**Kick-off: self-driving sweeper-scrubber for a hire fleet**

A rental firm wants a robot that sweeps and scrubs hard indoor floors in one pass, in warehouses and shopping centres. Units move to a new site by van every few weeks and are run by people with ten minutes' training. Expect knocks from pallets, parts caught on door frames and tanks returned dirty. We plan 300 a year.

**Size.** It must go through a 900 mm doorway while working. Length is at most 1.40 m and height at most 1.35 m, over everything. Empty mass is at most 250 kg, for the van's tail lift.

**Work.**
- 80 L of clean water, 70 L of waste water, 5 L of detergent and 10 L of dry debris
- Scrubbed width at least 500 mm, swept width at least 750 mm
- Brush pressure adjustable up to at least 450 N
- Travel at 1.2 m/s or more; 10 % ramps with full clean water and tools raised

**Power.** 24 V, rated 720 W for ordinary scrubbing, and 5 h on a charge in the lightest scrubbing mode.

**Station.** It backs on to the firm's existing dock. The two contacts are 40 mm apart, centred 225 mm above the floor. The floor drain lies 175 mm to the robot's left and 130 mm in front of the contacts.

**Safety.** It stops for people before touching them at travel speed. Protective functions are to PL d of ISO 13849-1. One person must be able to push a dead unit away.

**Between hires.** Brushes and rubber are changed with ordinary hand tools at most. The waste tank can be wiped out by hand. Floors are wet, with alkaline detergent, at 5 to 40 °C.

**Cost.** Works cost is €13,000 a unit, with €200,000 for all tooling. We are a small-series builder of cleaning machines. Three fitters assemble everything, so large units must be built up on the bench.

**Design reasoning**

## What the numbers load

With clean water and detergent the robot weighs 220 + 80 + 5 = 305 kg, or 2,990 N. A 10 % ramp asks for 300 N, plus about 90 N of rolling drag at an assumed 3 %: 390 N. A snagged tool has the drive's 588 N behind it; a knock at 1.4 m/s adds 305 x 1.96 / 2 = 299 J, whose effect on tools and frame is not worked out yet. The suction fan can pull 20 kPa, which is two tonnes on each square metre of waste tank.

## Fitting the work into 1.4 m

From the front come side brushes with a castor between them, sweep unit (y 290 to 473), scrub deck (492 to 802), axle (836) and squeegee.

| Choice | Taken | Alternative, and why it loses |
|---|---|---|
| Scrubbing | two 300 mm discs side by side, turning opposite ways | one 500 mm disc, the least allowed: 200 mm longer, so 1.41 m |
| Tanks | waste on top of clean | side by side: 80 kg at 150 mm off centre puts the drive wheels' loads 370 N apart |
| | | one tank with a membrane: suction would draw the membrane up |
| Drive | two driven rear wheels, front castor | one steered front drive wheel: it carries about 1,000 N, so 390 N needs a grip of 0.39 on wet floor; two rear wheels need about 0.2 |
| Battery | lithium iron phosphate, 28 kg | lead-acid for the same usable energy: about 130 kg, so 320 kg empty |
| Covers | vacuum formed | injection moulded: 22 tools at an assumed €60,000 are €1.3 million |

## Wheels and frame

Each hub motor gives 30 N m on a 102 mm radius, so the pair pushes 588 N against the 390 N needed. At 250 W each they hold that torque up to 0.85 m/s. Each motor has a planetary stage, an encoder and a spring brake, and a lever behind the wheel frees the brake for pushing.

The motors hang on a 60 x 40 x 3 box-tube axle. With half the full mass on each wheel, 99 mm outside the side plate, bending at the weakest section, the hole for the squeegee's post, is 1,496 N x 99 mm / 4,840 mm³ = 31 MPa. Steel S235 yields at 235 MPa, which leaves a factor of 7 for kerbs. Side plates of 8 mm carry the rest, and the clean tank straddles them.

## Pressing the discs

The deck hangs on four parallel links. An actuator lands it (about 220 N), then presses through two springs: 220 + 2 x 8.25 N/mm x 20 mm = 550 N. The springs let the discs follow the floor and their own wear. Each disc then asks for 0.3 x 275 N x 0.116 m = 9.6 N m, and its gear motor is rated at 10. That is tight, so the controller eases the pressure on rough floors.

## Sweeping into a short tray

The side brushes reach 420 mm each side of the middle and sweep inward to a 90 mm roller. A 0.53 N m motor drives it through an 18:40 belt: 1.2 N m at 810 rpm. The bristle tips run at 3.8 m/s and throw debris up a wall, against a ridge and into two bins. Springs on the guide rods carry 106 N of the unit's estimated 159 N, so the bristles press with about 50 N. The tray's rubber lip is clamped under a strap with five screws, as a glued one could not be changed with hand tools.

Between side brushes and discs there is room for only 3.4 + 1.4 = 4.8 L. Some 100 mm more length would hold the rest within 1.40 m, so the sweep unit and the chassis must grow by that, though the nose will swing wider in aisles.

## Picking the water up

The squeegee swings 13° each way about the axle's middle, so it trails in turns. Its rear blade spans 848 mm, well past the discs. Small wheels carry it once the blades have bent by 4 mm. The slots under its two knobs are open to the rear, so a snagged squeegee pulls out instead of bending the arm; the pull that this takes with tight knobs is to be measured.

The end rollers stand on M10 threads. The drive's full 588 N at mid-roller loads them to 588 N x 17 mm / 53.3 mm³ = about 190 MPa. Stainless 304 may yield at 210 MPa, notch and tightening uncounted, so the pins must be of strength class 70 (450 MPa). On M6 (10.7 mm³) it would be about 930 MPa, and a hard scrape would cost a screw. The blade walls, 7 mm apart below the threads, are notched for them.

## Keeping the waste tank open

A 7 mm polyethylene wall needs support against 20 kPa. Two open frames cut the spans to about 215 mm at the height of their bars, with about 860 N on each bar. The wall still bears 0.02 x 215² / (2 x 7²) = 9.4 MPa, about half its short-term strength, so creep at 40 °C must be calculated for wall and bars. Being open, they let a hand and the rinse spray through. The manhole under the hood is 300 x 290 mm.

## Stopping

At 1.4 m/s the robot needs 0.07 m for the relay's 50 ms and 1.96 / (2 x 1.93) = 0.51 m for braking, if the spring brakes match the motors' torque: 0.58 m. Down a 10 % ramp it needs 1.10 m, and the safety scanner's own delay, assumed at 0.1 s, adds 0.14 m to either. As no safety-rated part senses the slope, the scanner's field at that speed reaches 1.5 m everywhere. From 0.15 m/s downward the bumper takes over. Down the ramp it uses 2 mm to switch, 7.5 mm of delay and 12 mm of braking, 21.5 mm out of a 25 mm stroke; from 0.2 m/s it would need 33 mm. The 3.5 mm left give contactors and brakes 23 ms to fall in; if they take longer, the crawl must be slower. Scanner, bumper sensors and stop button open two contactors in series through a safety relay.

## Power, cables and hoses

The battery holds 25.6 V x 120 Ah = 3,072 Wh, of which 90 % is used. Light scrubbing should draw about 535 W, which gives 5.2 h. Most of the electronics stand in a dry front tower. Leads to the lifting units hang in slack loops. The squeegee's hose lies in a bow 262 mm long and needs 258 mm at full reach, on bends of about R45, so it must be thin-walled and wire-wound.

## Making 300 a year

| Pieces | Material | Process |
|---|---|---|
| Outer covers | ABS, 2 to 3 mm | vacuum formed, routed |
| Camera window | PC | vacuum formed, routed |
| Tanks, spout, handle | HDPE, 7 and 4 mm | rotomoulded, drilled |
| Tank frames | HDPE plate, 25 mm | routed |
| Chassis, tower, deck, links | steel S235, mostly 3 to 8 mm | laser cut, folded, welded, powder coated |
| Debris tray, belt guard | stainless 304 | laser cut, folded or rolled, TIG welded |
| Squeegee body, lid, back panel | aluminium 5052 | laser cut, rolled or folded |
| Brush hubs, bearing housings | aluminium 6061 | turned |
| Pivot bushes; end rollers | phosphor bronze; acetal | turned |
| Blades; flap and skirts | natural rubber; EPDM | die-cut |
| Small blocks and grip | ABS | printed |
| Control board | FR4 | etched, assembled, coated |

Forming asks for draft and round corners, and leaves loose tolerances. Panels that span both tanks therefore have 4 mm of play at the upper one. Motors, actuators, battery, pumps, fan and sensors are bought.

## Bench units and hire-yard service

Sweep unit, deck, squeegee, both tanks and tower are built aside. The order is chassis, wheels, sweep unit, bumper, deck, tanks, battery, squeegee arm, tower, rear, hood, front covers and doors. Side brushes and squeegee go on last.

The discs pull off magnets by hand. The squeegee comes off with two knobs, and the roller with two thumb screws once the tray is out. Side brushes, blades, the tray's lip and a new roller brush need a hex key. Still to be timed: 300 a year with three fitters, and ten minutes' training.

## Check against the brief

| Target | Verdict |
|---|---|
| 900 mm doorway | width met when driven straight: 848 mm; whether steering and scanner field manage with the 26 mm left each side is to be tested; fully swung, a blade tip is 444 mm from the middle, against 450, so turning in the doorway is to be tested |
| 1.40 m long, 1.35 m high | met: about 1.21 m with the squeegee swung; 1.20 m at the beacon |
| 250 kg empty | met by estimate: 220 kg |
| 80, 70 and 5 L | water tanks designed for 80 and 70 L with little to spare, to be tested by filling; the detergent canister's inside, 298 x 100 x 172 mm, holds 5.1 L to the brim, where 10 mm less height would leave 4.8 L; how much its float vent lets in is to be tested too |
| 10 L debris | **missed: 4.8 L** |
| Scrub 500 mm, sweep 750 mm | sweep met: 840 mm; scrub 600 mm over both discs, to be tested, as the bristles must splay to close the 4 mm between them |
| 450 N pressure | met: 550 N |
| 1.2 m/s; 10 % ramp | speed met: 1.4 m/s on the level; ramp: 588 N against 390 N, but the grip of about 0.2 that it needs on a wet floor is to be tested |
| 720 W; 5 h | estimated 650 W and 5.2 h, to be tested; sweeping as well draws 820 W, full pressure and suction 1,400 W |
| Dock | places met: contacts 40 mm apart at 225 mm, drain hose 175 mm to the left and 129 mm in front; the raised squeegee reaches 45 mm further back, or about 95 mm if it is left swung, below the contacts, and its room in the dock is to be tested |
| Stops before contact, PL d | **missed** in reverse, without safety-rated sensors; forward to be tested: with the scanner's delay 0.72 m on the level and 1.24 m down a 10 % ramp by calculation, against the 1.5 m field, but brake torque, wet grip and that delay are assumed; PL d of the whole chain is still to be assessed |
| Pushing a dead unit | about 90 N on the level with the tools raised, but 90 + 0.3 x 550 = 255 N and the squeegee's drag if it died at full pressure, so the lifts must get a hand release; to be tested |
| Hand tools; wiping the tank | tools: met for brushes, blades and the debris tray's rubber lip; the splash skirts' front screws, 10 mm from the sweep unit, are too close for a key and must move; reach into the tank's corners to be tested |
| Alkaline water, 5 to 40 °C | to be tested, above all on the bare aluminium lid and brush hubs, which must be coated if attacked; so is the tower's heat at 40 °C |
| €13,000; €200,000 tooling | not costed: about 20 forming tools, as upper and lower corner covers share theirs, and four rotational moulds may cost some €8,300 each on average; quotes for them and for the parts are still needed |

Weak spots, all still open:
- Down a 10 % ramp only 289 N of braking is left, and that only if the rear wheels find a wet grip of 0.38: of their 1,990 N, braking shifts 588 x 480 / 634 = 445 N to the castor, with the centre of gravity assumed level with the clean water's. A stop from 1.4 m/s then takes 0.07 + 1.96 / (2 x 0.95) = 1.10 m, or 1.24 m with the scanner's delay. On less grip it takes longer, so the 1.5 m field must be lengthened if a stop measured on a wet ramp, delay included, outruns it.
- The 75 mm castor needs a push of 1.9 times its load at a 20 mm step, about 1,900 N. From standstill the drive's 588 N lifts it over only some 5 mm, so higher thresholds need a ramp or a larger castor; the firm must be asked which occur.
- The side brushes have no lift and wear during travel. The brief wants tools raised on ramps, so they must get one.
- The sweep unit may sink by 10 mm as its roller wears or meets a dip. From 6 mm on, the side brushes' bristles rub on the heads of the outer screws in the tray's lip. The heads are round and the bristles give way, but they wear faster, so flatter heads must be found.
- The rear is watched by a camera and ultrasonic sensors that are not safety-rated, so the robot reverses at a crawl, 0.15 m/s at most. A second safety scanner must guard the rear, on a relay with a fifth safe input, as the present four are taken; its place among the hoses, and how its field lets the robot on to the dock, have to be worked out.
- The control board's five motor bridges cannot all run at rated current for long; the lifts run only for seconds, which the controller must enforce.

The model that follows still lacks the longer sweep unit and chassis, the rear scanner with its relay, the side brushes' lift, the lifts' hand release and the splash skirts' moved screws. All must be worked out and made before release, and stops tested on a wet ramp.

design.py (build123d, millimetres) builds the pieces and their assembly, and ends with product, the parts list, where each made piece names the folder of its shop programs. Its other words: bodies: what moves as one, the first standing still; joins: how the copies of a body hold; joints: a tree, each at 0 in the pose drawn; stops: copies that meet at the end of a range; loops: pins that close a linkage; couples: gears, screws, belts and cables; rolls: how it runs on the floor; springs: their two ends; cables: drawn only; order: each copy with the way it comes from, and how far; show: about six seconds of the product at work; along: threaded on before the wire is fixed; carries: the load of its use; yearly: how many are made in a year; spec: the ratings, loads, sizes and flows of such a product; drives: what moves each axis; tools: tool points with their payload. Part 1 of 7:

FILE: design.py
"""Autonomous sweeper-scrubber. y runs rearward from the bumper's nose, +x is the robot's left side, z is up."""

import math
from bisect import bisect
from collections import Counter, namedtuple
from functools import cache

from build123d import *


LEFT, RIGHT = 1, -1
SIDES = (LEFT, RIGHT)
X, Y, Z = Vector(1, 0, 0), Vector(0, 1, 0), Vector(0, 0, 1)
TOP = (Align.CENTER, Align.CENTER, Align.MAX)
CLEAR = {3: 3.4, 4: 4.5, 5: 5.5, 6: 6.6, 8: 9}  # clearance holes
PITCH = {3: 0.5, 4: 0.7, 5: 0.8, 6: 1, 8: 1.25, 10: 1.5, 12: 1.75}
# An outline is a list of corners (u, v) or (u, v, radius); side outlines are (y, z).

# ---- Covers
WALL = 3  # formed covers, after the draw
GAP = 1.5  # width of a seam
TAPE, GLUE = 0.2, 0.1  # bond lines; on metal they are 1 mm of elastic glue, drawn thin
SWELL = 0.2  # a formed or rotomoulded wall may come out this much thicker, outside
HALF_WIDTH = 349.5
DIMPLE_R, DIMPLE_SLOPE = 5.5, 45  # floor and wall of a screw's recess
EDGE_R = 5  # formed edges, outside
CROWN_R, TOP_CROWN_R = 1450, 3600  # across the front and across the top
BELT_AT, BELT_RISE = (305, 238), 16.4  # the skirt's top line climbs rearward
LEDGE_X, LEDGE_SLOPE = 305.5, 35  # the skirt's top edge and the ledge below it
SKIRT_KNEE, SKIRT_KNEE_RISE, SKIRT_LEAN = (850, 232), 6, 4.5  # the skirt leans in above this line
SKIRT_END, SKIRT_WALL = 850, 2.8
NOSE_SEAM = [(178, 200), (220, 122)]  # between bumper and skirt
SKIRT_LOW = 42
DOOR_FRONT, DOOR_REAR, DOOR_TOP, DOOR_FLAT = 254, 760, (190.5, 336), 278
DOOR_GRIP = [(628, 210, 6), (669, 214, 6), (669, 294, 6), (628, 290, 6)]
GRIP_DEPTH = 8
LATCH_AT = (733, 276)
LATCH_SQUARE, LATCH_PLAY = 6, 0.15  # the cam's square hole, and the spindle's play on each side of it
SKIRT_SCREW = (331, 790, 338)  # x of the pillar's end, y, z
ARCH_R = 109
CREASE = [(94, 190), (72, 318, 420), (121, 620, 3000), (170, 840, 0), (221, 1069.5, 160), (560, 1113)]  # where the grey corners meet the dark band
# Corner panels by height: half width at the crease, rise above the tank's side, run of the shoulder
SHOULDER = [(150, 226, 6, 95), (222, 213, 6, 115), (300, 196, 6, 160), (370, 182, 6, 185), (420, 178, 6, 190), (620, 192, 6, 200), (840, 211, 7, 200), (1000, 219, 9, 170), (1140, 224, 16, 170)]
CORNER_EDGE = [(305, 240), (252, 336, 110), (311, 620), (378, 863), (409, 966, 60), (447, 978)]  # along the tanks
CORNER_SEAM = [(170, 840), (378, 863)]
HOOD_SEAM = [(447, 978), (378, 1100)]
SLOT_TOP, SLOT_BACK = 222, 138  # the lidar slot over the bumper
SLOT_CHEEK = (125, 191)  # inner and lower edge of the grey faces at its back
CORNER_SCREWS = [(263, 246, 75), (234, 448, 60), (282, 645, 55), (329, 812, 50), (348, 876, 50), (418, 990, 35)]  # y, z, pillar
HATCH = [(166, 484, 6), (250, 498, 6), (279, 615, 12), (196, 603, 12)]
HATCH_GRIP = 9  # finger gap under the hatch
FACE = [(64, 385), (72, 415, 0), (102, 620, 3000), (141, 788, 0), (147, 795, 0), (166, 880)]  # middle line of the service panel
FACE_BEVEL, FACE_TONGUE = (162, 325), (140, 388)  # the panel's foot turns in, and hooks behind the sill with a tongue: half width, lower edge
FACE_LOW, FACE_TOP, FACE_ARCH = 402, 839, 4.5
CAMERA_SLOT = (310, 30, 814)  # width, height, z
WINDOW_LAP, WINDOW_THICK, PANEL_SCREW_X = 7, 2, 140  # a clear window shuts the slot, and two screws in its ends lock the panel
SILL = [(70, 190), (55, 312, 420), (82, 480)]
COWL_EDGE = [(203, SLOT_TOP), (146, 340, 22)]  # half width, z
COWL_MIDDLE = [(6, 200), (6, 245, 0), (44, 286, 110), (57, 360)]
COWL_SIDE, COWL_SIDE_X = [(92, 200), (92, 245, 0), (82, 286, 110), (80, 360)], 215
BROW_MIDDLE = [(140, 790), (169, 910, 0), (129, 961, 10), (204, 1081, 240), (480, 1113)]
BROW_SIDE, BROW_SIDE_X = [(154, 790), (188, 931, 0), (193, 953, 30), (227, 1075, 160), (480, 1105)], 224
BROW_PULL, BROW_LOW, BROW_END = 21, 840, 375
LIDAR_AT, LIDAR_TILT = (205, 1050), 36  # centre of the dome's window, lean from upright
LIDAR_DISH, LIDAR_HOLE = 7, 72
BROW_LAMP = (172, 238, 1066, 36, 84, 16)  # x, y, z, lean from upright, length, width
BROW_SCREW_X = 102
SPOT_AT = (-52, 318)  # blue spot lamp
BUMPER_HALF = HALF_WIDTH - 4  # its ends slide inside the skirts
BUMPER_PLAN = [(0, -7, 1100), (BUMPER_HALF, 22, 190), (BUMPER_HALF, 420)]
BUMPER_TIERS = [(102, 5.2, 0, 0), (135, 11, 2.5, 2.5), (148.2, BELT_RISE, 45.5, 20)]  # z at the nose, rise, inset at the side and at the nose
BUMPER_END, BUMPER_BACK = 268, [(254, 119, 6), (76, 119, 4), (76, 43, 10), (48, 43, 4), (33, 27, 8)]  # its top is cut back by its stroke from slot wall, posts and lidar
BUMPER_MOUNTS = [(112, 82), (276, 232)]
REAR_COVER = [(100, HALF_WIDTH, 1065, 205), (236, HALF_WIDTH, 1065, 205), (372, 339, 1058, 198), (400, 309, 1051, 171), (440, 307, 1046.5, 166), (950, 277.3, 1017.3, 165)]  # z, side, back, corner radius
REAR_PULL, REAR_INNER, REAR_FRONT, REAR_TOP = 45, 150, 922, 908
REAR_SCREWS = [(832, 29), (582, 25), (328, 27)]  # z, angle round the corner
TAIL_LAMP = (722, REAR_PULL, 200, 26)  # z, angle round the corner, length, width
REAR_POCKET = (272, 70, 72, 32, 8, 28)  # z, angle round the corner, width and height of its floor, depth, slope of its walls
HOOD_AT, HOOD_RISE = (447, 980), 11
HOOD_ROWS = [(-80, 275, 222, 132), (178, 273, 209, 111), (357, 271, 197, 90), (640, 268, 178, 42)]  # along the rim, half width at rim and crease, height
HOOD_LENGTH, HOOD_TAIL, HOOD_R, HOOD_SKIN = 572, 35, 162, 2
HOOD_POSTS = [(130, 90, 70), (130, 340, 45)]  # x, along the rim, pillar on its standoff
STOP_Y, STOP_TOP = 817, 1168
SCREEN = (200, 88, 68)  # width, height, from the rim
SCREEN_PLAY = 0.4  # all round it in the hood's opening, under its bezel
POD = [(594, 947, 22), (742, 862, 30), (960, 960), (929, 1026)]
POD_BOSS = [(650, 939, 12), (744, 892, 14), (838, 934, 12), (780, 968, 14)]
POD_HIGH, POD_BOSS_HIGH, POD_SLOPE = 26, 14, 54
POD_SEAM = [(848, 1004), (870, 920)]
POD_SCREWS = [(824, 966), (843, 946)]
POD_SENSORS = [(712, 932), (748, 921), (788, 936)]  # a camera and two ultrasonic sensors
CONSOLE = (122, 850, 1052, 62, 20)  # half width, foot, head, depth, rim
CONSOLE_TAPER, CONSOLE_SLOPE = 22, 68  # it narrows to a spine, which leaves each hand 135 of the handle with over 30 of room behind it
CONSOLE_SCREWS = [(100, 935), (64, 1025)]
KEY_AT = (70, 892)

# ---- Tanks
TANK_WALL = 7
TANK_HALF, TANK_KNEE, TANK_LEAN = 299, 440, 3  # upright below the knee, leaning in above it
TANK_TAPER = [(200, 3.6), (330, 2), (460, 1.4), (590, 5.8), (720, 16)]  # the clean tank's side by height
TANK_FRONT, FRONT_LEAN = 252, 14.4
TANK_REAR, TANK_REAR_R = 1038, 160
TANK_LOW, STEP_Y, STEP_Z = 226, 962, 895
SEAM_AT, SEAM_RISE = (310, 618), 6
TUNNEL_HALF, TUNNEL_TOP = 236, 423  # the clean tank straddles the chassis
KEEL = (90, 420, 930, 590)  # half width, front, rear, bottom of the waste tank's sump
KEEL_FALL, KEEL_WELL = 2, 170  # the sump falls to a level well at its drains, on which the tank stands to be trimmed
# Two open frames prop the waste tank's walls, floor and top against the vacuum: spans of 215 at most, 860 N on each bar with the hose blocked.
# Spray, sludge and a hand pass between their bars. Plugs, spin welded in from outside, place and hold them.
PROP_Y, PROP_THICK, PROP_WIDE, PROP_X = (590, 800), 25, 30, 167  # where they stand on the floor
PROP_BAR, PROP_FOOT, PROP_PLUG = 800, (785, 900), (12, 15)  # heights of the cross bar and of its foot on the wall; a plug's size and depth in the post
RINSE_AT, RINSE_LANCE = (-197, 868), 300  # the spray head stands between the two frames
RECESS = [(482, 600), (694, 600), (664, 772, 30), (514, 758, 30)]
RECESS_X, SPOUT_LOW = 192, 586
SPOUT_Y, SPOUT_X, SPOUT_TOP = (486, 690), 314, 682
CAP_AT, CAP_TILT, CAP_D = (272, 592, 647), 41, 92
GAUGE_Y, GAUGE_Z = 598, (358, 570)
FLAP = (817, 448, 78, 64)
MANHOLE = (300, 290, 270)  # width, length, middle along the hood
HANDLE_AT, HANDLE_RISE, HANDLE_THICK, HANDLE_WALL, LENGTH = (860, 962), 16, 27, 4, 1105
HANDLE_HIGH = (78, 42)  # at the pod and at the grip
HANDLE_VENT = (1087, 1026)  # a screw shuts each vent hole of the moulding
BEACON_AT, BEACON_TOP, BEACON_D = (205, 1018), 1196, 66


# ---- Chassis: welded steel
THIN, MEDIUM, THICK, STRAP = 3, 5, 8, 1.5  # sheet thicknesses
RAIL_X = 220  # outer face of the side plates
RAIL_IN, DECK_TOP = RAIL_X - THICK, TUNNEL_TOP - THIN
NOSE_TOP, NOSE_REAR = 136, 285
NOSE_LOW = NOSE_TOP - THICK
NOSE_PLAN = [(0, 29, 1800), (339, 57, 179), (339, 246, 3)]
BULKHEAD_Y, GUSSET_X = 250, 152
WALL_Y, WALL_HALF = 140, 250  # back of the lidar slot
CROSS_WIDE, CROSS_HIGH = 80, 25
BEAM, BEAM_HALF, BEAM_LOW = (60, 40), 280, 130  # box tube across the axle
BEAM_TOP = BEAM_LOW + BEAM[1]
LUG, FORK = 22, 10.5  # an actuator's pin over its base; half the width of its fork
PIN_Z = DECK_TOP - THIN - LUG
TANK_SCREW_X, REAR_CROSS_Y = 170, 900
BATTERY, BATTERY_Y, BATTERY_FEET = (400, 200, 220), 833, [(side * 120, y) for side in SIDES for y in (49, 85)]
CHARGE_POLES, CABLE_POLES = (160, 90), 12  # the dock's from the middle and over its foot, the socket's from their own middle
BATTERY_PLUG, PLUG_AT = (60, 60, 28), (149, 360)  # behind the back panel
BUFFER_HIGH = 20
BUFFERS = (BUFFER_HIGH, BUFFER_HIGH + 40)  # the rear ones stand on pillars
PIVOT, PIVOT_PLAY, PIVOT_FLANGE = 10, 0.5, 2  # bushes of all links, with end play for the welding
WASHER_M6 = (6.4, 18, 1.6)
LOOM_WINDOW, SLOT_LEADS = (165, 56, 315, 400), (-178, 158)  # ways for cables and hoses
HAND_HOLE = (-76, 34, 308, 408, 15)  # the sweep actuator comes out through the bulkhead, and the deck's through the battery's bay

# ---- Wheels
AXLE_Y, WHEEL_R, WHEEL_WIDE, RIM_R = 836, 102, 55, 89
WHEEL_X, WHEEL_BOLTS = BEAM_HALF + THICK, 17  # the motor's flange
BRAKE_AT, BRAKE_LEVER, BRAKE_THROW = (24, 0), (8, 20, 85), 30  # behind each wheel a lever frees the brake, so that the robot can be pushed without power: spindle, its length, reach
CASTOR_Y, CASTOR_TRAIL, CASTOR_R, CASTOR_BOLTS = 180, 22, 37.5, (40, 30)

# ---- Side brushes
BRUSH_AT, BRUSH_R, BRUSH_DISC_R, BRUSH_LOW, BRUSH_TOP = (218, 195), 202, 95, 102, 122
TUFTS, TUFT_KNEES = 80, (194, 176)  # in each of two rows; from these radii they lie along the floor, which leaves up to 19 for dips and wear
Hub = namedtuple("Hub", "flange thick boss high bore flat set_screw set_high bolt circle")
SIDE_HUB, SIDE_HUB_Z = Hub(60, 6, 20, 22, 8, 3, 5, 10, 5, 22), 110
SIDE_MOTOR_BOLTS = 17.5

# ---- Sweep unit
SWEEP_Y, SWEEP_TOP, SWEEP_HALF, SWEEP_LIFT = (290, 473), 193, 280, 30
SWEEP_SINK, SWEEP_FLOAT = 10, 12  # below touching the floor; the actuator's pin rides in slots, so that the roller follows the floor and its own wear
# Two springs of 0.72 N/mm on the guide rods carry 106 N of the unit's 159 N; the rest presses the bristles
Spring = namedtuple("Spring", "wire outer coils free")
SWEEP_SPRING = Spring(1.6, 22, 11, 113)  # shot-peened, since it works between 440 and 840 MPa over the lift
ROLLER_AT, ROLLER_R, ROLLER_HOOD = (423, 45), 45, (406, 100)
CORE_D, CORE_BORE, CORE_HALF, STUB_PLUG = 40, 24, 276, 30
CORE_SCREW, DOG_PIN, DOG_AT = 12, 6, 10  # from the core's ends: the idler's cross screw, and the driving pin that its open slots slip over
STUB_LONG, STUB_FLAT = 48, (4, 10)  # the flat for the pulley's set screw: from the axis, length
BEARING, JOURNAL, HOUSING_D, HOUSING_WIDE, HOUSING_BOLTS = (12, 28, 8), 12.01, 52, 12, 20  # bearing 6001 on a k6 journal
TEETH, BELT_PITCH, BELT_LENGTH, BELT_X = (18, 40), 3, 381, -309.5  # HTD 3M
SWEEP_MOTOR_Y, SWEEP_MOTOR_BOLTS, BELT_SET = 505, 19.5, 2  # the motor slides each way to set the belt
IDLER_LUG, IDLER_FRONT = (495, 88, 136), 385  # rear, bottom, top
GUARD, GUARD_R, GUARD_DEEP, GUARD_POSTS = [(395, 22), (395, 60), (484, 194), (532, 194), (532, 154), (441, 22)], 22, 45, (55, 100)  # round the belt
# The roller sweeps against the lip, carries the debris up the tray's wall and throws it upward at 3.8 m/s.
# The ridge turns it over the brims into two closed bins, of 3.4 L in front and 1.4 L behind.
RAMP = [(302, 95), (382, 18.7)]  # the front bin's floor follows the side brushes
TRAY_BRIM, TRAY_TOP, TRAY_RAIL, COVER_LIP = 145, 184, 8, 22
TRAY_WALL, RIDGE = [(383.1, 20.3), (376.5, 35), (376.5, TRAY_BRIM)], (391, 19)  # the ridge's middle and half width
LIP, LIP_SCREW = (32, 20.5, 2), 22  # lap, reach, thickness; its strap's screws, up the ramp from the edge
TRAY_SHEET, TRAY_REAR, TRAY_PLAY, TRAY_KNOB = 1, 469, 0.2, (330, 145)
FLAP_Z, FLAP_SCREWS, SWEEP_HEEL = 75, (-250, -125, 0, 125, 250), 42
GUIDE_Y, GUIDE_X, GUIDE_D, GUIDE_LONG, GUIDE_BOLTS, BRIDGE_TOP = 360, 110, 16, 70, 19, 262
GUIDE_ROD, DOUBLER_WIDE = 170, 60  # each rod stands on a doubler that spans the cover
ACTUATOR, STROKE, DECK_STROKE = 100, 50, 75  # drawn in, its pins lie this much more than a stroke apart

# ---- Scrub deck
DISC_AT, DISC_R, DECK_R = (151, 647), 149, 155
DECK_LOW, DECK_THICK, RIM_LOW, RIM_SCREW_Z = 77, 6, 56, 66
DECK_FACE = DECK_LOW + DECK_THICK
# The actuator lands the deck (220 N), then presses it through a yoke and two springs of 8.25 N/mm: 220 + 2 x 8.25 x (3 + 17) = 550 N
DECK_PRESS, DECK_WEAR = 17, 8  # it goes on down as the bristles wear
YOKE_PINS, YOKE_PIN = 40, (12, 70, 10, 16)  # from the middle; shoulder, its length, thread, its length
SPRING_WIRE, SPRING_D, SPRING_COILS, SPRING_PRELOAD = 2.5, 20, 9, 3
DISC_HUB, DISC_HUB_Z = Hub(90, 8, 36, 24, 15, 7.5, 6, 16, 6, 34), 52
DISC_KEY = (5, 9.8)  # keyway to DIN 6885: width, floor from the axis
# At that pressure a disc asks 0.3 x 275 N x 0.116 m = 9.6 N m; on rougher floors the controller eases the deck to hold the motors' current
DISC_MOTOR_LONG, DISC_MOTOR_BOLTS, DISC_MOTOR_FLANGE, NOZZLE_Y = 195, 37, 6, 582
Linkage = namedtuple("Linkage", "x front rear low apart lift")  # face that the links lie on, pivots' y, lower front pivot's z, between the links, raised by
DECK_LINKS = Linkage(RAIL_X, 550, 705, 160, 60, 45)
DECK_PIN_Y = 590

# ---- Squeegee
SWING, POST_D, SLEEVE_D, SLEEVE_LOW, SLEEVE_HIGH = 13, 20, 32, 79.5, 48  # further round, the blades would meet the tyres
SWING_WEB = (898, 106)  # rear end and underside; it boxes the cheeks where they meet the stop: 4.8 kN when the wheels pull a snagged tip with all their 588 N
SQUEEGEE_LINKS = Linkage(FORK + MEDIUM, 910, 1005, 112, 36, 40)
SQUEEGEE_PIN, SQUEEGEE_FLOAT = (990, 359), 18  # the lower pin rides in slots: weight and vacuum hold the blades down
Blade = namedtuple("Blade", "centre wall out thick half")  # y of the arc's centre, radius of the wall's face, side of the blade, its thickness, half angle
REAR_BLADE, FRONT_BLADE = Blade(468, 656, 1, 4, 36.8), Blade(300, 782, -1, 3, 29.5)
BLADE_HIGH, BLADE_WALL, BLADE_WALL_LOW, BLADE_SCREW_Z, BLADE_SCREWS = 55, 5, 22, 36, 7
BLADE_FLEX = 4  # the blades lie over by this much before the trailing wheels carry
SQUEEGEE_TOP = BLADE_HIGH + THICK
KNOB_AT, END_ROLLER_AT, END_ROLLER_D = (85, 1066), (376, 995.4), 65
TRAILER_AT, TRAILER_TRAIL, TRAILER_R = (250, 1122), 12, 20
TRAILER_SET, TRAILER_RACE, TRAILER_STEM = 3, 3, 26  # the stems screw up through the top plate as the blades wear, and their nuts lock them
PITCH_SET = 2  # the upper links' rear pivots slide each way, and tilt the blades by 3 degrees
HOSE_D, STUB_Y, STUB_HIGH, ELBOW_END = 38, 1103, 28, (1036, 150)
# With the squeegee raised, its wire-wound hose lies in a bow behind the back panel, on bends of about R45: 262 long, of which it needs 258 when lowered and swung
HOSE_BOW = (70, 1038, 295)  # the bow's crown

# ---- Tower, with the electrics on its web
TOWER_LOW, WEB_SPAN, WEB_THICK, WEB_GAP = 330, (-15, 540), 4, 2
SHIM = 2  # the tower goes over the chassis with this play on each side; a pack of 0.5 leaves, counted to suit, then fills it
TOWER_X = RAIL_X + SHIM  # inner face of its cheeks
HINGE_X = TOWER_X - WASHER_M6[2]  # the bushes of lid and gas spring stand on washers
TANK_STAYS = [(65, 380), (190, 380), (110, 512)]  # they hold the waste tank, and its front wall against the vacuum
WEB_DAM, WEB_GASKET = (198, 580), (524, 535, 3)  # the web stands over the tank's top, and with a foam strip turns what is spilt there off to the sides
SEAL_HALF, SEAL_FLANGE, SEAL_LIP = 213, 14, 18  # a gutter under the seam of brow and hood, before and behind the brow's edge; its ends drain beside the electrics
TOWER_BOLTS = [(195, 345), (195, 400), (234, 372)]
BOW, BOW_HALF, BOW_SCREWS = 10, 150, (78, 98)  # ABS formers behind the front band
BOW_Z, CHIN_Z, CROWN_Y, CATCH_X = (380, 470, 768), 853, 285, 115
LIDAR_DEEP, LIDAR_BOLTS = 58, (24, 18)
CAMERA_DEEP, CAMERA_KNEE, CAMERA_UP, CAMERA_DIP = 36, 49, 18, 20  # the depth camera looks down, and sees the floor from 0.6 m before the bumper
FAN_V, FAN_PORT, FAN_EARS, FAN_GASKET, FAN_OUTLET = 465, 50, 85, (80, 9), 31
BOARD, BOARD_AT, STANDOFF = (200, 120, 1.6), (-95, 160), 10
BOARD_HOLES = [(a * x, b * y) for x, y in ((95, 55), (25, 43)) for a in SIDES for b in SIDES]
BOARD_ROWS = [  # its sockets along the lower and the upper edge
    ("supply", "right side brush", "left side brush", "sweep lift", "deck lift", "squeegee lift", "rinse pump", "solution pump", "dosing pump", "valve", "contactor"),
    ("hub", "battery", "bumper", "stop", "spot", "brow lights", "fill lights", "fan", "computer", "drivers", "programming"),
]
BOARD_PITCH, BOARD_ROW = 16.5, 52
FOOT, FOOT_EAR, SOCKET_DEEP, SOCKET_PITCH = 2, 12, 5, 18  # mounting flange and sockets of each boxed unit
CHEEK_HOLE, STALK_AT, SOCKET_AT = (208, 526), (232, 580), (-100, 285)
HINGE_AT, HOOD_OPEN, LID_TOP = (335, 1055), 40, 11
TANK_PLAY = 4  # hinge and tank stays are clamped in slots, where the mouldings put them
# Back panel and rear covers span both tanks: on the waste tank they are clamped between two washers, in holes that leave the same play all round
PANEL_WASHER, PANEL_HOLES = (5.3, 20, 1.5), {"clean": 7, "waste": 5 + 2 * TANK_PLAY}
# The gas spring (250 N) has a lever of 23 when shut and 63 when open: 7 and 16 N m against the hood's 17 and 13
STRUT_FOOT, STRUT_HEAD, STRUT_X = (280, 835), (335, 988), HINGE_X - 9
LID_SPAN, LID_GASKET, LID_STANDOFF = (20, 480), (205, 10, 12), (7, 20)  # the gasket's half width, width and thickness
LID_DIP = (52, 26)  # behind and below the hinge: with the hood open, the lid's arms pass under the tips of the corner panels

# ---- Fittings
POST_AT, SLOT_LIDAR_Y = (63, 75), 78
# Above a crawl of 0.15 m/s the slot lidar's protective field, which grows with the speed to 1.5 m, stops the robot before it touches anything.
# From the crawl the bumper stops it within its stroke: 2 until it switches, 7.5 in the relay's 50 ms, and 12 of braking down a 10 % ramp (305 kg, 289 N).
BUMPER_STROKE, SLIDE_GUIDES, SLIDE_ARM = 25, [(160, 100), (276, 212)], (262, 290)  # each end has its own slide, so that a corner gives too
BUMPER_SPRING, FINGER_AT, FINGER_HIGH = Spring(1.2, 14, 14, 90), (236, 80, 155), 8
BUMP_SWITCH, BUMP_SWITCH_AT, BUMP_SCREWS, BUMP_GAP = (26, 40, 12), (305, 170), [(0, -5), (0, 10)], 1  # each is on only while its slide stands before it
DOOR_HINGE, EAR_R, SKIRT_FOOT, SKIRT_BLOCK_HIGH = (334, 270), 11.5, (331, 233), 30
SHOULDER_LONG, MAGNET = 30, (12, 5)
# The door's pin is held at both ends, by the nose plate and by a knuckle on a post: 50 N on the open door's end put 16 MPa of shear on it
DOOR_PIN, DOOR_POST_X = (10, 50, 8, 13), (304, 323)
DOOR_ARM, DOOR_TAIL = (715, 32, 16), 24  # rear end, height at hinge and end; reach of the sleeve's tail, which meets the post
# Each fixing is a blind polyethylene boss with a moulded-in insert, spin welded into the wall, so that no water reaches the brass
Boss = namedtuple("Boss", "d long insert_d insert_long thread deep")
TANK_BOSS, HANDLE_BOSS = Boss(18, 20, 9, 16, 5, 12), Boss(28, 26, 14, 20, 8, 16)
PAD_D, HANDLE_SLEEVE, SLEEVE_BORE, SLEEVE_NOSE, SLEEVE_FLOOR = 36, 18, 14, 9, 3  # a sleeve carries both walls of the handle and bottoms on the insert
PIPE_THREAD, PIPE_PITCH, PIPE_LONG = 13.16, 1.337, 9  # G1/4
BACK_PANEL, BACK_THICK, BACK_HALF, BACK_SCREWS = [(994, 848), (994, 382), (1060, 382), (1060, 205)], 4, 147, (125, 470, 835)
HOSE_RUN, INLET_Z, CLIP_Z, DOCK_Z, DOCK_LEADS = [(1030, 392), (1018, 796)], 818, 505, 225, 52
# The clean tank's left leg feeds the discs; what stays in its right leg rinses the waste tank
OUTLET_AT, DRAIN_AT, FILL_AT, NECK_D, VENT_AT = (268, 752), (46, 625), (245, 588), 72, (170, 650)
# Each pump stands behind a side door, in line with its strainer, on a plate that bridges the deck's links
PUMP_AT, PUMP_PORTS, PUMP_POSTS, PUMP_PILLAR, PUMP_PLATE = (621, 182), (70, 22, 24), [(543, 190), (740, 207)], 20, 4
DRAIN_END = (175, 980, 200)  # over the floor drain of the station
HAND_HOSE = (-110, 1022, 425, 815)  # x of its upper end, y, bottom of its loop, top of its cap
FULL_Z, FLOAT_AT, BALL_R = 860, (600, 936), 30  # the float's seat; its windows begin 40 over the full level
EXHAUST_D, EXHAUST_HOLE, EXHAUST_END = 32, (-175, 282), (-90, 520, 245)  # the hose ends over the scrub deck
HUB, HUB_Z, HUB_SOCKETS = (144, 40, 26), 738, 9  # round M8 sockets along its upper and its lower edge
REAR_CAMERA_Z, REAR_SENSOR_AT = 950, (110, 345)  # they watch the way to the dock

# ======== Drawing helpers
def sin(a):
    return math.sin(math.radians(a))


def cos(a):
    return math.cos(math.radians(a))


def tan(a):
    return math.tan(math.radians(a))


def between(rows, at, column=1, key=0):
    """A column of a table, read on straight lines between its rows."""
    k = min(max(bisect([r[key] for r in rows], at), 1), len(rows) - 1)
    a, b = rows[k - 1], rows[k]
    return a[column] + (b[column] - a[column]) * (at - a[key]) / (b[key] - a[key])


def rising(at, rise, y):
    return at[1] + (y - at[0]) * tan(rise)


def both_sides(half):
    """A symmetric outline from its +u half."""
    return [*half, *((-p[0], *p[1:]) for p in reversed(half) if p[0])]


def box_outline(u0, u1, v0, v1, r=0):
    return [(u0, v0, r), (u1, v0, r), (u1, v1, r), (u0, v1, r)]


def slot(at, d, play, angle=0):
    """The outline of a hole that lets its screw move by play each way."""
    corners = [Vector(u, v).rotate(Axis.Z, angle) + Vector(at) for u, v, _ in box_outline(-play - d / 2, play + d / 2, -d / 2, d / 2)]
    return [(p.X, p.Y, d / 2) for p in corners]


def shrunk(points, inset):
    """The corners of an outline that lies inset inside the given one."""
    at = [Vector(p[0], p[1]) for p in points]
    hand = math.copysign(1, sum(a.cross(b).Z for a, b in zip(at, at[1:] + at[:1])))
    out = []
    for k, p in enumerate(points):
        a, b = (at[k] - at[k - 1]).normalized(), (at[(k + 1) % len(at)] - at[k]).normalized()
        moved = at[k] + Z.cross(a + b) * (hand * inset / (1 + a.dot(b)))
        r = p[2] if len(p) > 2 else 0
        out.append((moved.X, moved.Y, r and max(r - math.copysign(1, hand * a.cross(b).Z) * inset, 0)))
    return out


def outline(points, inset=0):
    """A face of lines and corner arcs."""
    points = shrunk(points, inset)
    at, bends = [Vector(p[0], p[1]) for p in points], []
    for k, (_, _, r) in enumerate(points):
        a, b = (at[k - 1] - at[k]).normalized(), (at[(k + 1) % len(at)] - at[k]).normalized()
        half = a.get_angle(b) / 2
        bends.append((at[k] + a * (r / tan(half)), at[k] + (a + b).normalized() * (r / sin(half) - r), at[k] + b * (r / tan(half))) if r else (at[k],))
    edges = []
    for bend, following in zip(bends, bends[1:] + bends[:1]):
        if len(bend) == 3:
            edges.append(Edge.make_three_point_arc(*bend))
        if (following[0] - bend[-1]).length > 1e-5:
            edges.append(Edge.make_line(bend[-1], following[0]))
    return Face(Wire(edges))


def prism(plane, points, low, high, inset=0):
    return Solid.extrude(plane.offset(low) * outline(points, inset), plane.z_dir * (high - low))


def frustum(plane, points, low, high, slope, inset=0):
    """A boss whose outline lies at z = 0, with walls at slope to the ground, shrunk all round by inset."""
    return Solid.make_loft([(plane.offset(h) * outline(points, h / tan(slope) + inset / sin(slope))).outer_wire() for h in (low, high - inset)], ruled=True)


def axis_plane(at, axis):
    axis = Vector(axis).normalized()
    return Plane(at, x_dir=(Y if abs(axis.X) > 0.9 else X).cross(axis).cross(axis) * -1, z_dir=axis)


def on(at, axis=Z, turn=0):
    """The place of a piece whose z axis points along axis."""
    return Location(axis_plane(at, axis)) * Rot(0, 0, turn)


def rod(at, axis, d, low, high):
    return Solid.make_cylinder(d / 2, high - low, axis_plane(at, axis).offset(low))


def dimple(at, axis, inset):
    """A screw's recess with its floor at the point given; inset gives the hollow in the tool."""
    r = DIMPLE_R + inset * tan(DIMPLE_SLOPE / 2)
    return Solid.make_cone(r, r + 30 / tan(DIMPLE_SLOPE), 30, Plane(on(at, axis, 90)).offset(-inset))


def recess(floor, edge, inset, slope=DIMPLE_SLOPE):
    """A pocket with sloping walls, whose floor has that outline; inset gives the hollow in the tool."""
    return Solid.make_loft([(floor.offset(h) * outline(edge, -inset * tan(slope / 2) - h / tan(slope))).outer_wire() for h in (0, 20)], ruled=True)


def dimple_rims(form):
    return [e for f in form.faces().filter_by(GeomType.CONE) for e in f.edges() if e.geom_type not in (GeomType.LINE, GeomType.CIRCLE)]


def beyond(at, normal):
    """All that lies on one side of a plane."""
    return prism(axis_plane(at, normal), box_outline(-2500, 2500, -2500, 2500), 0, 2500)


def sharp_edges(part, angle=20):
    faces = {}
    for face in part.faces():
        for edge in face.edges():
            faces.setdefault(edge, []).append(face)
    return [e for e, f in faces.items() if len(f) == 2 and e.length > 0.01 and f[0].normal_at(e @ 0.5).get_angle(f[1].normal_at(e @ 0.5)) > angle]


def flipped(v, side):
    v = Vector(v)
    return Vector(side * v.X, v.Y, v.Z)


def tilted(y, z, rise):
    """A plane through the line across the robot at y, z, which climbs rearward."""
    return Plane((0, y, z), x_dir=X, z_dir=(0, -sin(rise), cos(rise)))


def pierce(shape, start, way):
    """Where a ray first meets a shape, and the normal there."""
    return min(shape.find_intersection_points(Axis(start, way)), key=lambda hit: (hit[0] - Vector(start)).dot(Vector(way)))


def side_on(x):
    """The place of an upright plate whose outline is (y, z), with its metal from x toward the left."""
    return Plane.YZ.offset(x).location


def pair(inner, thick):
    return [side_on(inner), side_on(-inner - thick)]


def across(y):
    """The place of a plate whose outline is (x, z), with its metal from y forward."""
    return Plane.XZ.offset(-y).location


def corners_of(u, v, at=(0, 0)):
    return [(at[0] + a * u, at[1] + b * v) for a in SIDES for b in SIDES]


def circle_of(r, count, start=45, at=(0, 0)):
    return [(at[0] + r * cos(start + k * 360 / count), at[1] + r * sin(start + k * 360 / count)) for k in range(count)]


def left_right(u, v):
    return [(side * u, v) for side in SIDES]


def sized(spots, d):
    return [(u, v, d) for u, v in spots]


def block(half_x, half_y, low, high, r=0, at=(0, 0)):
    return prism(Plane.XY, box_outline(at[0] - half_x, at[0] + half_x, at[1] - half_y, at[1] + half_y, r), low, high)


def post(d, low, high, at=(0, 0)):
    return rod((*at, 0), Z, d, low, high)


def plate(points, thick, holes=(), windows=()):
    """A flat piece with holes (u, v, d) and cut-outs."""
    with BuildPart() as part:
        with BuildSketch():
            add(outline(points))
            for corners in windows:
                add(outline(corners), mode=Mode.SUBTRACT)
            for u, v, d in holes:
                with Locations((u, v)):
                    Circle(d / 2, mode=Mode.SUBTRACT)
        extrude(amount=thick)
    return part.part


def folded(line, thick, r):
    """The section of a bent sheet with inside radius r, whose metal lies to the left of the line."""
    at = [Vector(p) for p in line]
    ways = [(b - a).normalized() for a, b in zip(at, at[1:])]
    near, far = [], []
    for k, p in enumerate(at):
        a, b = ways[max(k - 1, 0)], ways[min(k, len(ways) - 1)]
        q, turn = p + Z.cross(a + b) * (thick / (1 + a.dot(b))), round(a.cross(b).Z, 6)
        near.append((p.X, p.Y, turn and r + thick * (turn > 0)))
        far.append((q.X, q.Y, turn and r + thick * (turn < 0)))
    return near + far[::-1]


def spun(profile, angle=360):
    """An outline (r, z) turned about the z axis; a sector lies evenly about +y."""
    start = Plane((0, 0, 0), x_dir=(cos(90 - angle / 2), sin(90 - angle / 2), 0), z_dir=(cos(angle / 2), -sin(angle / 2), 0)) if angle < 360 else Plane.XZ
    return Solid.revolve(start * outline(profile), angle, Axis.Z)


def ring(bore, d, low, high, edge=0):
    """A tube or disc, with its outer edges chamfered."""
    r = d / 2
    outer = [(r - edge, low), (r, low + edge), (r, high - edge), (r - edge, high)] if edge else [(r, low), (r, high)]
    return spun([(bore / 2, low), *outer, (bore / 2, high)])


def hexagon(flats, low, high):
    return prism(Plane.XY, circle_of(flats / 2 / cos(30), 6, 0), low, high)


def pipe(points, r, d, bore=0):
    """A tube along points (y, z) or (x, y, z), with bends of radius r."""
    with BuildPart() as tube:
        with BuildLine() as path:
            FilletPolyline(*((0, *p)[-3:] for p in points), radius=r)
        with BuildSketch(Plane(path.line @ 0, z_dir=path.line % 0)):
            Circle(d / 2)
            if bore:
                Circle(bore / 2, mode=Mode.SUBTRACT)
        sweep()
    return tube.part


def cut(*tools):
    add([solid for tool in tools for solid in (tool if isinstance(tool, list) else [tool])], mode=Mode.SUBTRACT)

# ======== Covers: sheets drawn over a form, then routed and drilled
# frame: its place, with z the pull; form(inset): the skin, or the tool one wall inside it; keep: the trim line;
# low: where the sheet ends below; cuts: (plane, outline, floor) routed from other directions; holes: (point, axis, d)
Panel = namedtuple("Panel", "frame form keep low cuts holes wall", defaults=((), (), WALL))


def panel(frame, form, keep, low, cuts=(), holes=(), wall=WALL, side=LEFT):
    """Takes form, cuts and holes from the robot's coordinates to those of the panel, on either side."""
    def plane(p):
        o, u, n = (frame.to_local_coords(v) for v in (p.origin, p.origin + p.x_dir, p.origin + p.z_dir))
        return Plane(flipped(o, side), x_dir=flipped(u - o, side) * side, z_dir=flipped(n - o, side))

    def points(corners):
        return [(side * p[0], *p[1:]) for p in corners]

    def local_form(inset):
        shape = form(inset).transform_shape(frame.forward_transform)
        return shape if side == LEFT else shape.mirror(Plane.YZ)

    place = Plane(flipped(frame.origin, side), x_dir=flipped(frame.x_dir, side) * side, z_dir=flipped(frame.z_dir, side))
    holes = [(plane(axis_plane(at, axis)), d) for at, axis, d in holes]
    return Panel(place, local_form, points(keep), low, [(plane(p), points(c), floor) for p, c, floor in cuts], [(p.origin, p.z_dir, d) for p, d in holes], wall)


def shell(p):
    with BuildPart() as cover:
        add(p.form(0))
        add(prism(Plane.XY, p.keep, p.low, 1500), mode=Mode.INTERSECT)
        add(p.form(p.wall), mode=Mode.SUBTRACT)
        for plane, corners, floor in p.cuts:
            add(prism(plane, corners, floor, floor + 500), mode=Mode.SUBTRACT)
        if p.holes:
            add([rod(at, axis, d, -p.wall - 3, 3) for at, axis, d in p.holes], mode=Mode.SUBTRACT)
    return cover.part


def tank_side(z):
    return TANK_HALF - max(z - TANK_KNEE, 0) * tan(TANK_LEAN)


def tank_front(z):
    return TANK_FRONT + max(z - TANK_KNEE, 0) * tan(FRONT_LEAN)


def tank_rear(z):
    return TANK_REAR - max(z - TANK_KNEE, 0) * tan(TANK_LEAN)


def belt(y):
    return rising(BELT_AT, BELT_RISE, y)


# ---- Front corners
@cache
def crease_line():
    rim = outline([*CREASE, (CREASE[-1][0], CREASE[0][1])]).outer_wire()
    spots = [edge @ (k / 16) for edge in rim.edges() if edge.center().X < CREASE[-1][0] - 1 and edge.center().Y > CREASE[0][1] + 1 for k in range(17)]
    return sorted({(round(p.X, 3), round(p.Y, 3)) for p in spots}, key=lambda p: p[1])


def corner_x(y, z):
    """Half the robot's width on a front corner: a parabola from the crease to the tank's side."""
    line, runs = crease_line(), []
    for (ay, az), (by, bz) in zip(line, line[1:]):
        t = min(max(((y - ay) * (by - ay) + (z - az) * (bz - az)) / ((by - ay) ** 2 + (bz - az) ** 2), 0), 1)
        runs.append(math.copysign(math.hypot(y - ay - t * (by - ay), z - az - t * (bz - az)), (y - ay) * (bz - az) - (z - az) * (by - ay)))
    crease, proud, run = (between(SHOULDER, z, k) for k in (1, 2, 3))
    t, full = min(min(runs, key=abs) / run, 1), tank_side(z) + proud
    return full - (full - crease) * ((1 - t) ** 2 if t > 0 else 1 - 2 * t)


@cache
def corner_skin(inset):
    def x(y, z, step=8):
        slopes = [(corner_x(y + a, z + b) - corner_x(y - a, z - b)) / (2 * step) for a, b in ((step, 0), (0, step))]
        return corner_x(y, z) - inset * math.hypot(1, *slopes)

    ys, sections = range(40, 491, 30), []
    for z in range(160, 1141, 35):
        ends = [(-60 - inset, y, z) for y in (ys[-1], ys[0])]
        curve = Edge.make_spline([(x(y, z), y, z) for y in ys], parameters=list(range(len(ys))))
        sections.append(Wire([curve, *Wire.make_polygon([curve @ 1, *ends, curve @ 0], close=False).edges()]))
    return Solid.make_loft(sections)


def corner_seats():
    """The floors of the six recesses in the left corner panels."""
    return [Vector((TOWER_X + THIN if z > TOWER_LOW else RAIL_X) + pillar + WALL, y, z) for y, z, pillar in CORNER_SCREWS]


@cache
def corner_form(inset):
    with BuildPart() as form:
        add(corner_skin(inset))
        add([dimple(seat, X, inset) for seat in corner_seats()], mode=Mode.SUBTRACT)
        fillet(dimple_rims(form), EDGE_R - inset)
    return form.part


def lower_corner(side):
    seam = [(y, z - GAP / 2) for y, z in CORNER_SEAM]
    keep = [(between(CREASE, SLOT_TOP, 0, 1), SLOT_TOP), *CREASE[1:3], *seam, *CORNER_EDGE[2:0:-1], (BELT_AT[0], BELT_AT[1] + 2), (SLOT_BACK, belt(SLOT_BACK) + 2), (SLOT_BACK, SLOT_TOP, 6)]
    hatch = [(Plane.YZ, HATCH, 150)] if side == LEFT else []
    return panel(Plane.YZ, corner_form, keep, 100, hatch, [(seat, X, CLEAR[5]) for seat in corner_seats()[:4]], side=side)


def upper_corner(side):
    seam = [(y, z + GAP / 2) for y, z in CORNER_SEAM]
    top = between(CREASE[-2:], HOOD_SEAM[1][0])
    keep = [seam[0], CREASE[4], (between(HOOD_SEAM, top, 0, 1) - GAP, top), (HOOD_SEAM[0][0] - GAP, HOOD_SEAM[0][1]), CORNER_EDGE[4], seam[1]]
    return panel(Plane.YZ, corner_form, keep, 100, (), [(seat, X, CLEAR[5]) for seat in corner_seats()[4:]], side=side)


def hatch():
    low_front, low_rear, *top = shrunk(HATCH, 1)
    keep = [(low_front[0] + 2, low_front[1] + HATCH_GRIP, 3), (low_rear[0] + 2, low_rear[1] + HATCH_GRIP, 3), *top]
    return panel(Plane.YZ, corner_skin, keep, 100)


def make_left_lower_corner():
    return shell(lower_corner(LEFT))


def make_right_lower_corner():
    return shell(lower_corner(RIGHT))


def make_left_upper_corner():
    return shell(upper_corner(LEFT))


def make_right_upper_corner():
    return shell(upper_corner(RIGHT))


def make_hatch():
    return shell(hatch())


# ---- The band down the front: cowl, sill, service panel and brow
def closed(profile, back=420):
    return [*profile, (back, profile[-1][1] - 1), (back, profile[0][1] + 1)]


def crowned(middle, side, half):
    """A band that runs on a parabola from its middle outline to the outline at each side."""
    with BuildPart() as band:
        loft([Plane.YZ.offset(x) * face for x, face in ((-half, side), (0, middle), (half, side))])
    return band.part


def even_band(profile, inset, half=240):
    """A band of the front's own crown."""
    return crowned(outline(closed(profile), inset), outline(closed(profile), inset + half**2 / 2 / CROWN_R), half)


def crease_half(z):
    return between(SHOULDER, z)


def face_edge():
    (tongue, low), top = FACE_TONGUE, crease_half(FACE_TOP) - 6
    half = [(tongue - 20, low, 10), (tongue, FACE_LOW, 12), (crease_half(420) - 1, FACE_LOW, 32), (crease_half(620) - 2, 620), (top, FACE_TOP)]
    return both_sides([*half, (0, FACE_TOP + 2 * FACE_ARCH, 0.98 * top**2 / 2 / FACE_ARCH)])


@cache
def face_form(inset):
    with BuildPart() as form:
        add(even_band([FACE_BEVEL, *FACE[1:]], inset))
        fillet(form.edges().sort_by_distance((0, *FACE[1][:2]))[0], 2 * EDGE_R - inset)
    return form.part


def service_panel():
    wide, high, z = CAMERA_SLOT
    return panel(Plane.XZ, face_form, face_edge(), -200, [(Plane.XZ, box_outline(-wide / 2, wide / 2, z - high / 2, z + high / 2, 12), -200)])


def window_form(inset):
    return face_form(WALL + TAPE + inset)


@cache
def window_seats():
    return mirrored([pierce(window_form(0), (PANEL_SCREW_X, 0, CAMERA_SLOT[2]), Y)])


def camera_window():
    wide, high, z = CAMERA_SLOT
    edge = shrunk(box_outline(-wide / 2, wide / 2, z - high / 2, z + high / 2, 6), -WINDOW_LAP)
    return panel(Plane.XZ, window_form, edge, -200, (), [(*seat, CLEAR[5]) for seat in window_seats()], WINDOW_THICK)


@cache
def sill_form(inset):
    return even_band(SILL, inset)


def sill():
    (foot, low), (head, high, r) = COWL_EDGE
    horn = FACE_LOW + 9
    half = [(0, high + GAP), (head + 1, high + GAP, r), (foot + GAP, low), (crease_half(low), low), (crease_half(300), 300), (crease_half(370), 370), (crease_half(horn), horn), (crease_half(horn) - 7, horn), (crease_half(horn) - 17, FACE_LOW - 2, 20), (0, FACE_LOW - 2)]
    return panel(Plane.XZ, sill_form, both_sides(half[1:-1]), -200)


@cache
def cowl_form(inset):
    side = [(s[0] + inset * (math.hypot(1, 2 * (s[0] - m[0]) / COWL_SIDE_X) - 1), *s[1:]) for m, s in zip(COWL_MIDDLE, COWL_SIDE)]
    return crowned(outline(closed(COWL_MIDDLE), inset), outline(closed(side), inset), COWL_SIDE_X)


def cowl():
    return panel(Plane.XZ, cowl_form, both_sides(COWL_EDGE), -200)


LIDAR_PLANE = tilted(*LIDAR_AT, LIDAR_TILT)
BROW_FRAME = tilted(150, 900, 90 - BROW_PULL)


@cache
def brow_skin(inset):
    back = [(BROW_MIDDLE[-1][0] + 10, BROW_MIDDLE[0][1])]
    sections = []
    for t in (-1, -0.75, -0.5, -0.25, 0, 0.25, 0.5, 0.75, 1):
        corners = [[m + (s - m) * t * t for m, s in zip(*ends)] for ends in zip(BROW_MIDDLE, BROW_SIDE)]
        for corner, m, s in zip(corners, BROW_MIDDLE, BROW_SIDE):
            corner[0] += inset * (math.hypot(1, 2 * t * (s[0] - m[0]) / BROW_SIDE_X) - 1)
        sections.append(Plane.YZ.offset(t * BROW_SIDE_X) * outline(corners + back, inset))
    with BuildPart() as skin:
        loft(sections)
    return skin.part


@cache
def brow_form(inset):
    with BuildPart() as form:
        add(brow_skin(inset))
        r = 42 + inset * tan(15)  # the dish round the lidar's dome
        add(Solid.make_cone(r, r + 40 / tan(30), 40, LIDAR_PLANE.offset(-LIDAR_DISH - inset)), mode=Mode.SUBTRACT)
    return form.part


@cache
def brow_spots():
    """Points and normals on the brow: the left light strip, the spot lamp, the left camera and the left fill light."""
    x, y, z, lean, *_ = BROW_LAMP
    out, skin = Vector(0, -sin(lean), cos(lean)), brow_skin(0)
    return [pierce(skin, start, way) for start, way in ((Vector(x, y, z) + out * 99, -out), ((*SPOT_AT, 1300), -Z), ((100, 0, 938), Y), ((52, 0, 872), Y))]


def brow_lamp_plane(side):
    at, normal = (flipped(v, side) for v in brow_spots()[0])
    return Plane(at, x_dir=normal.cross(X).cross(normal), z_dir=normal)


def lamp_slot(lamp, play=0):
    long, wide = lamp[-2:]
    return box_outline(-wide / 2 + play, wide / 2 - play, -long / 2 + play, long / 2 - play, wide / 2 - play)


def brow():
    def seen(y, z):
        return BROW_FRAME.to_local_coords(Vector(0, y, z)).Y

    half = [(crease_half(BROW_LOW), seen(167, BROW_LOW + 1)), (crease_half(1000), seen(211, 1000)), (crease_half(1090), seen(BROW_END + 14, 1103))]
    cuts = [(Plane.XY, box_outline(-300, 300, BROW_END, 500), 1040), (LIDAR_PLANE, slot((0, 0), LIDAR_HOLE, 0), -20)]
    cuts += [(brow_lamp_plane(side), lamp_slot(BROW_LAMP), -18) for side in SIDES]
    _, spot, *eyes = brow_spots()
    holes = [(*spot, 10), *((*seat, CLEAR[4]) for seat in brow_screws()), *((flipped(at, side), flipped(normal, side), 16) for at, normal in eyes for side in SIDES)]
    return panel(BROW_FRAME, brow_form, both_sides(half), -155, cuts, holes)


def make_service_panel():
    return shell(service_panel())


def make_camera_window():
    return shell(camera_window())


def make_sill():
    return shell(sill())


def make_cowl():
    return shell(cowl())


def make_brow():
    return shell(brow())


# ---- Bumper, skirts and side doors
def bumper_seats():
    """The floors of the recesses over the bumper's rubber mounts."""
    return [Vector(side * x, y, SLIDE_TOP + BUFFERS[k] + WALL) for k, (x, y) in enumerate(BUMPER_MOUNTS) for side in SIDES]

@cache
def bumper_form(inset):
    sections = []
    for (z, rise, side, nose), drop, inward, back in zip(BUMPER_TIERS, (0, 0.62, 1.04), (1, 1, 0.32), (0.05, 0.1, 0.33)):
        below, side, nose = (0, side, nose) if side else (12, -0.8, -0.8)
        plan = [(x and x - side, (y + nose + back * inset) / cos(rise), *(r - side * 0.6 for r in rest)) for x, y, *rest in BUMPER_PLAN]
        sections.append(tilted(0, z - below - drop * inset, rise) * outline(both_sides(plan), inward * inset))
    with BuildPart() as form:
        loft(sections, ruled=True)
        add([dimple(seat, Z, inset) for seat in bumper_seats()], mode=Mode.SUBTRACT)
        fillet(dimple_rims(form), EDGE_R - inset)
    return form.part


def nose_seam(z):
    return between(NOSE_SEAM[::-1], z, 0, 1)


def bumper():
    frame = tilted(0, *BUMPER_TIERS[0][:2])
    edge, seam = LEDGE_X - 6, NOSE_SEAM[0][0] + 6
    half = [(400, -40), (400, BUMPER_END + 5), (edge + 13, BUMPER_END + 5), (edge + 13, seam, 6), (edge, seam, 6), (edge, BUMPER_END, 4), (BUMPER_BACK[0][0], BUMPER_END, 4), *BUMPER_BACK]
    tail = [(nose_seam(0) - GAP, 0), (600, 0), (600, 340), (nose_seam(340) - GAP, 340)]
    cuts = [(Plane.YZ, tail, edge + 8), (Plane((0, 0, 0), x_dir=-Y, z_dir=-X), [(-y, z) for y, z in tail], edge + 8)]
    return panel(frame, bumper_form, both_sides(half), 0, cuts, [(seat, Z, CLEAR[5]) for seat in bumper_seats()])


@cache
def skirt_skin(inset):
    with BuildPart() as skin:
        add(prism(Plane.YZ, box_outline(120, 920, -20, 480), 150 - inset, HALF_WIDTH - inset))
        for x, (y, z), rise, lean in ((HALF_WIDTH, SKIRT_KNEE, SKIRT_KNEE_RISE, SKIRT_LEAN), (LEDGE_X, BELT_AT, BELT_RISE, 90 - LEDGE_SLOPE)):
            normal = X * cos(lean) + Vector(0, -sin(rise), cos(rise)) * sin(lean)
            add(beyond(Vector(x, y, z) - normal * inset, normal), mode=Mode.SUBTRACT)
        fillet([e for e in sharp_edges(skin.part) if abs((e % 0).Y) > 0.9 and e.center().X > LEDGE_X and e.center().Z > SKIRT_LOW], EDGE_R - inset)
    return skin.part


SKIRT_SEAT = Vector(SKIRT_SCREW) + X * WALL


@cache
def skirt_form(inset):
    with BuildPart() as form:
        add(skirt_skin(inset * SKIRT_WALL / WALL))
        add(dimple(SKIRT_SEAT, X, inset), mode=Mode.SUBTRACT)
    return form.part


def arch(angle, r=ARCH_R):
    return AXLE_Y + r * cos(angle), WHEEL_R + r * sin(angle)


def arch_between(a, b):
    """The corners of the wheel arch from angle a to angle b."""
    return [arch(a), (*arch((a + b) / 2, ARCH_R / cos((b - a) / 2)), ARCH_R - 0.1), arch(b)]


def arch_angle(y):
    return math.degrees(math.acos((y - AXLE_Y) / ARCH_R))


def skirt(side):
    (top_y, _), (low_y, low_z) = NOSE_SEAM
    keep = [(top_y + GAP, belt(top_y)), (low_y + GAP, low_z), (DOOR_FRONT - 2, low_z + 3), (DOOR_FRONT - 2, DOOR_TOP[0] + 2.5, 4), (DOOR_FLAT, DOOR_TOP[0] + 2), (DOOR_REAR + 1, DOOR_TOP[1] + 1.5, 6), *arch_between(arch_angle(DOOR_REAR + 1), arch_angle(SKIRT_END)), (SKIRT_END, belt(SKIRT_END))]
    return panel(Plane.YZ, skirt_form, keep, 250, (), [(SKIRT_SEAT, X, CLEAR[5])], side=side)


@cache
def door_form(inset):
    with BuildPart() as form:
        add(skirt_skin(inset))
        floor = Plane((HALF_WIDTH - GRIP_DEPTH - 2 - inset, 0, 0), x_dir=Y, z_dir=X)
        cut(recess(floor, shrunk(DOOR_GRIP, 5), inset))
    return form.part


def latch_seat():
    return pierce(skirt_skin(0), (400, *LATCH_AT), -X)


def door(side):
    front = AXLE_Y - ARCH_R
    keep = [(DOOR_FRONT + 2, 126), (272, 127, 30), (520, SKIRT_LOW, 30), (front, SKIRT_LOW, 3), *arch_between(180, arch_angle(DOOR_REAR - 1)), (DOOR_REAR - 1, DOOR_TOP[1] - 1, 4), (DOOR_FLAT, DOOR_TOP[0]), (DOOR_FRONT + 2, DOOR_TOP[0], 3)]
    return panel(Plane.YZ, door_form, keep, 250, (), [(*latch_seat(), 16)], side=side)


def make_bumper():
    return shell(bumper())


def make_left_skirt():
    return shell(skirt(LEFT))


def make_right_skirt():
    return shell(skirt(RIGHT))


def make_left_door():
    return shell(door(LEFT))


def make_right_door():
    return shell(door(RIGHT))


# ---- Rear corner covers
REAR_FRAME = Plane((200, 900, 0), x_dir=(-sin(REAR_PULL), cos(REAR_PULL), 0), z_dir=(cos(REAR_PULL), sin(REAR_PULL), 0))


@cache
def rear_form(inset):
    side = shrunk([*((x, z) for z, x, *_ in REAR_COVER), (0, REAR_COVER[-1][0]), (0, REAR_COVER[0][0])], inset)
    sections = []
    for (x, z, _), (_, full, back, r) in zip(side, REAR_COVER):
        sections.append(Plane.XY.offset(z) * outline([(-60, 700), (x, 700), (x, back - inset, r - (full - x + inset) / 2), (-60, back - inset)]))
    z, angle, wide, high, deep, slope = REAR_POCKET
    at, normal = round_rear(z, angle)
    floor, edge = Plane(at, x_dir=Z.cross(normal), z_dir=normal).offset(-deep - inset), box_outline(-wide / 2, wide / 2, -high / 2, high / 2, 6)
    with BuildPart() as form:
        loft(sections, ruled=True)
        cut(recess(floor, edge, inset, slope))
    return form.part


def round_rear(z, angle):
    """A point on the left rear cover's corner, and the normal there."""
    def spot(z):
        side, back, r = (between(REAR_COVER, z, k) for k in (1, 2, 3))
        return Vector(side - r + r * cos(angle), back - r + r * sin(angle), z)

    return spot(z), Vector(-sin(angle), cos(angle), 0).cross(spot(z + 1) - spot(z)).normalized()


def rear_seats():
    return [round_rear(z, angle) for z, angle in REAR_SCREWS]
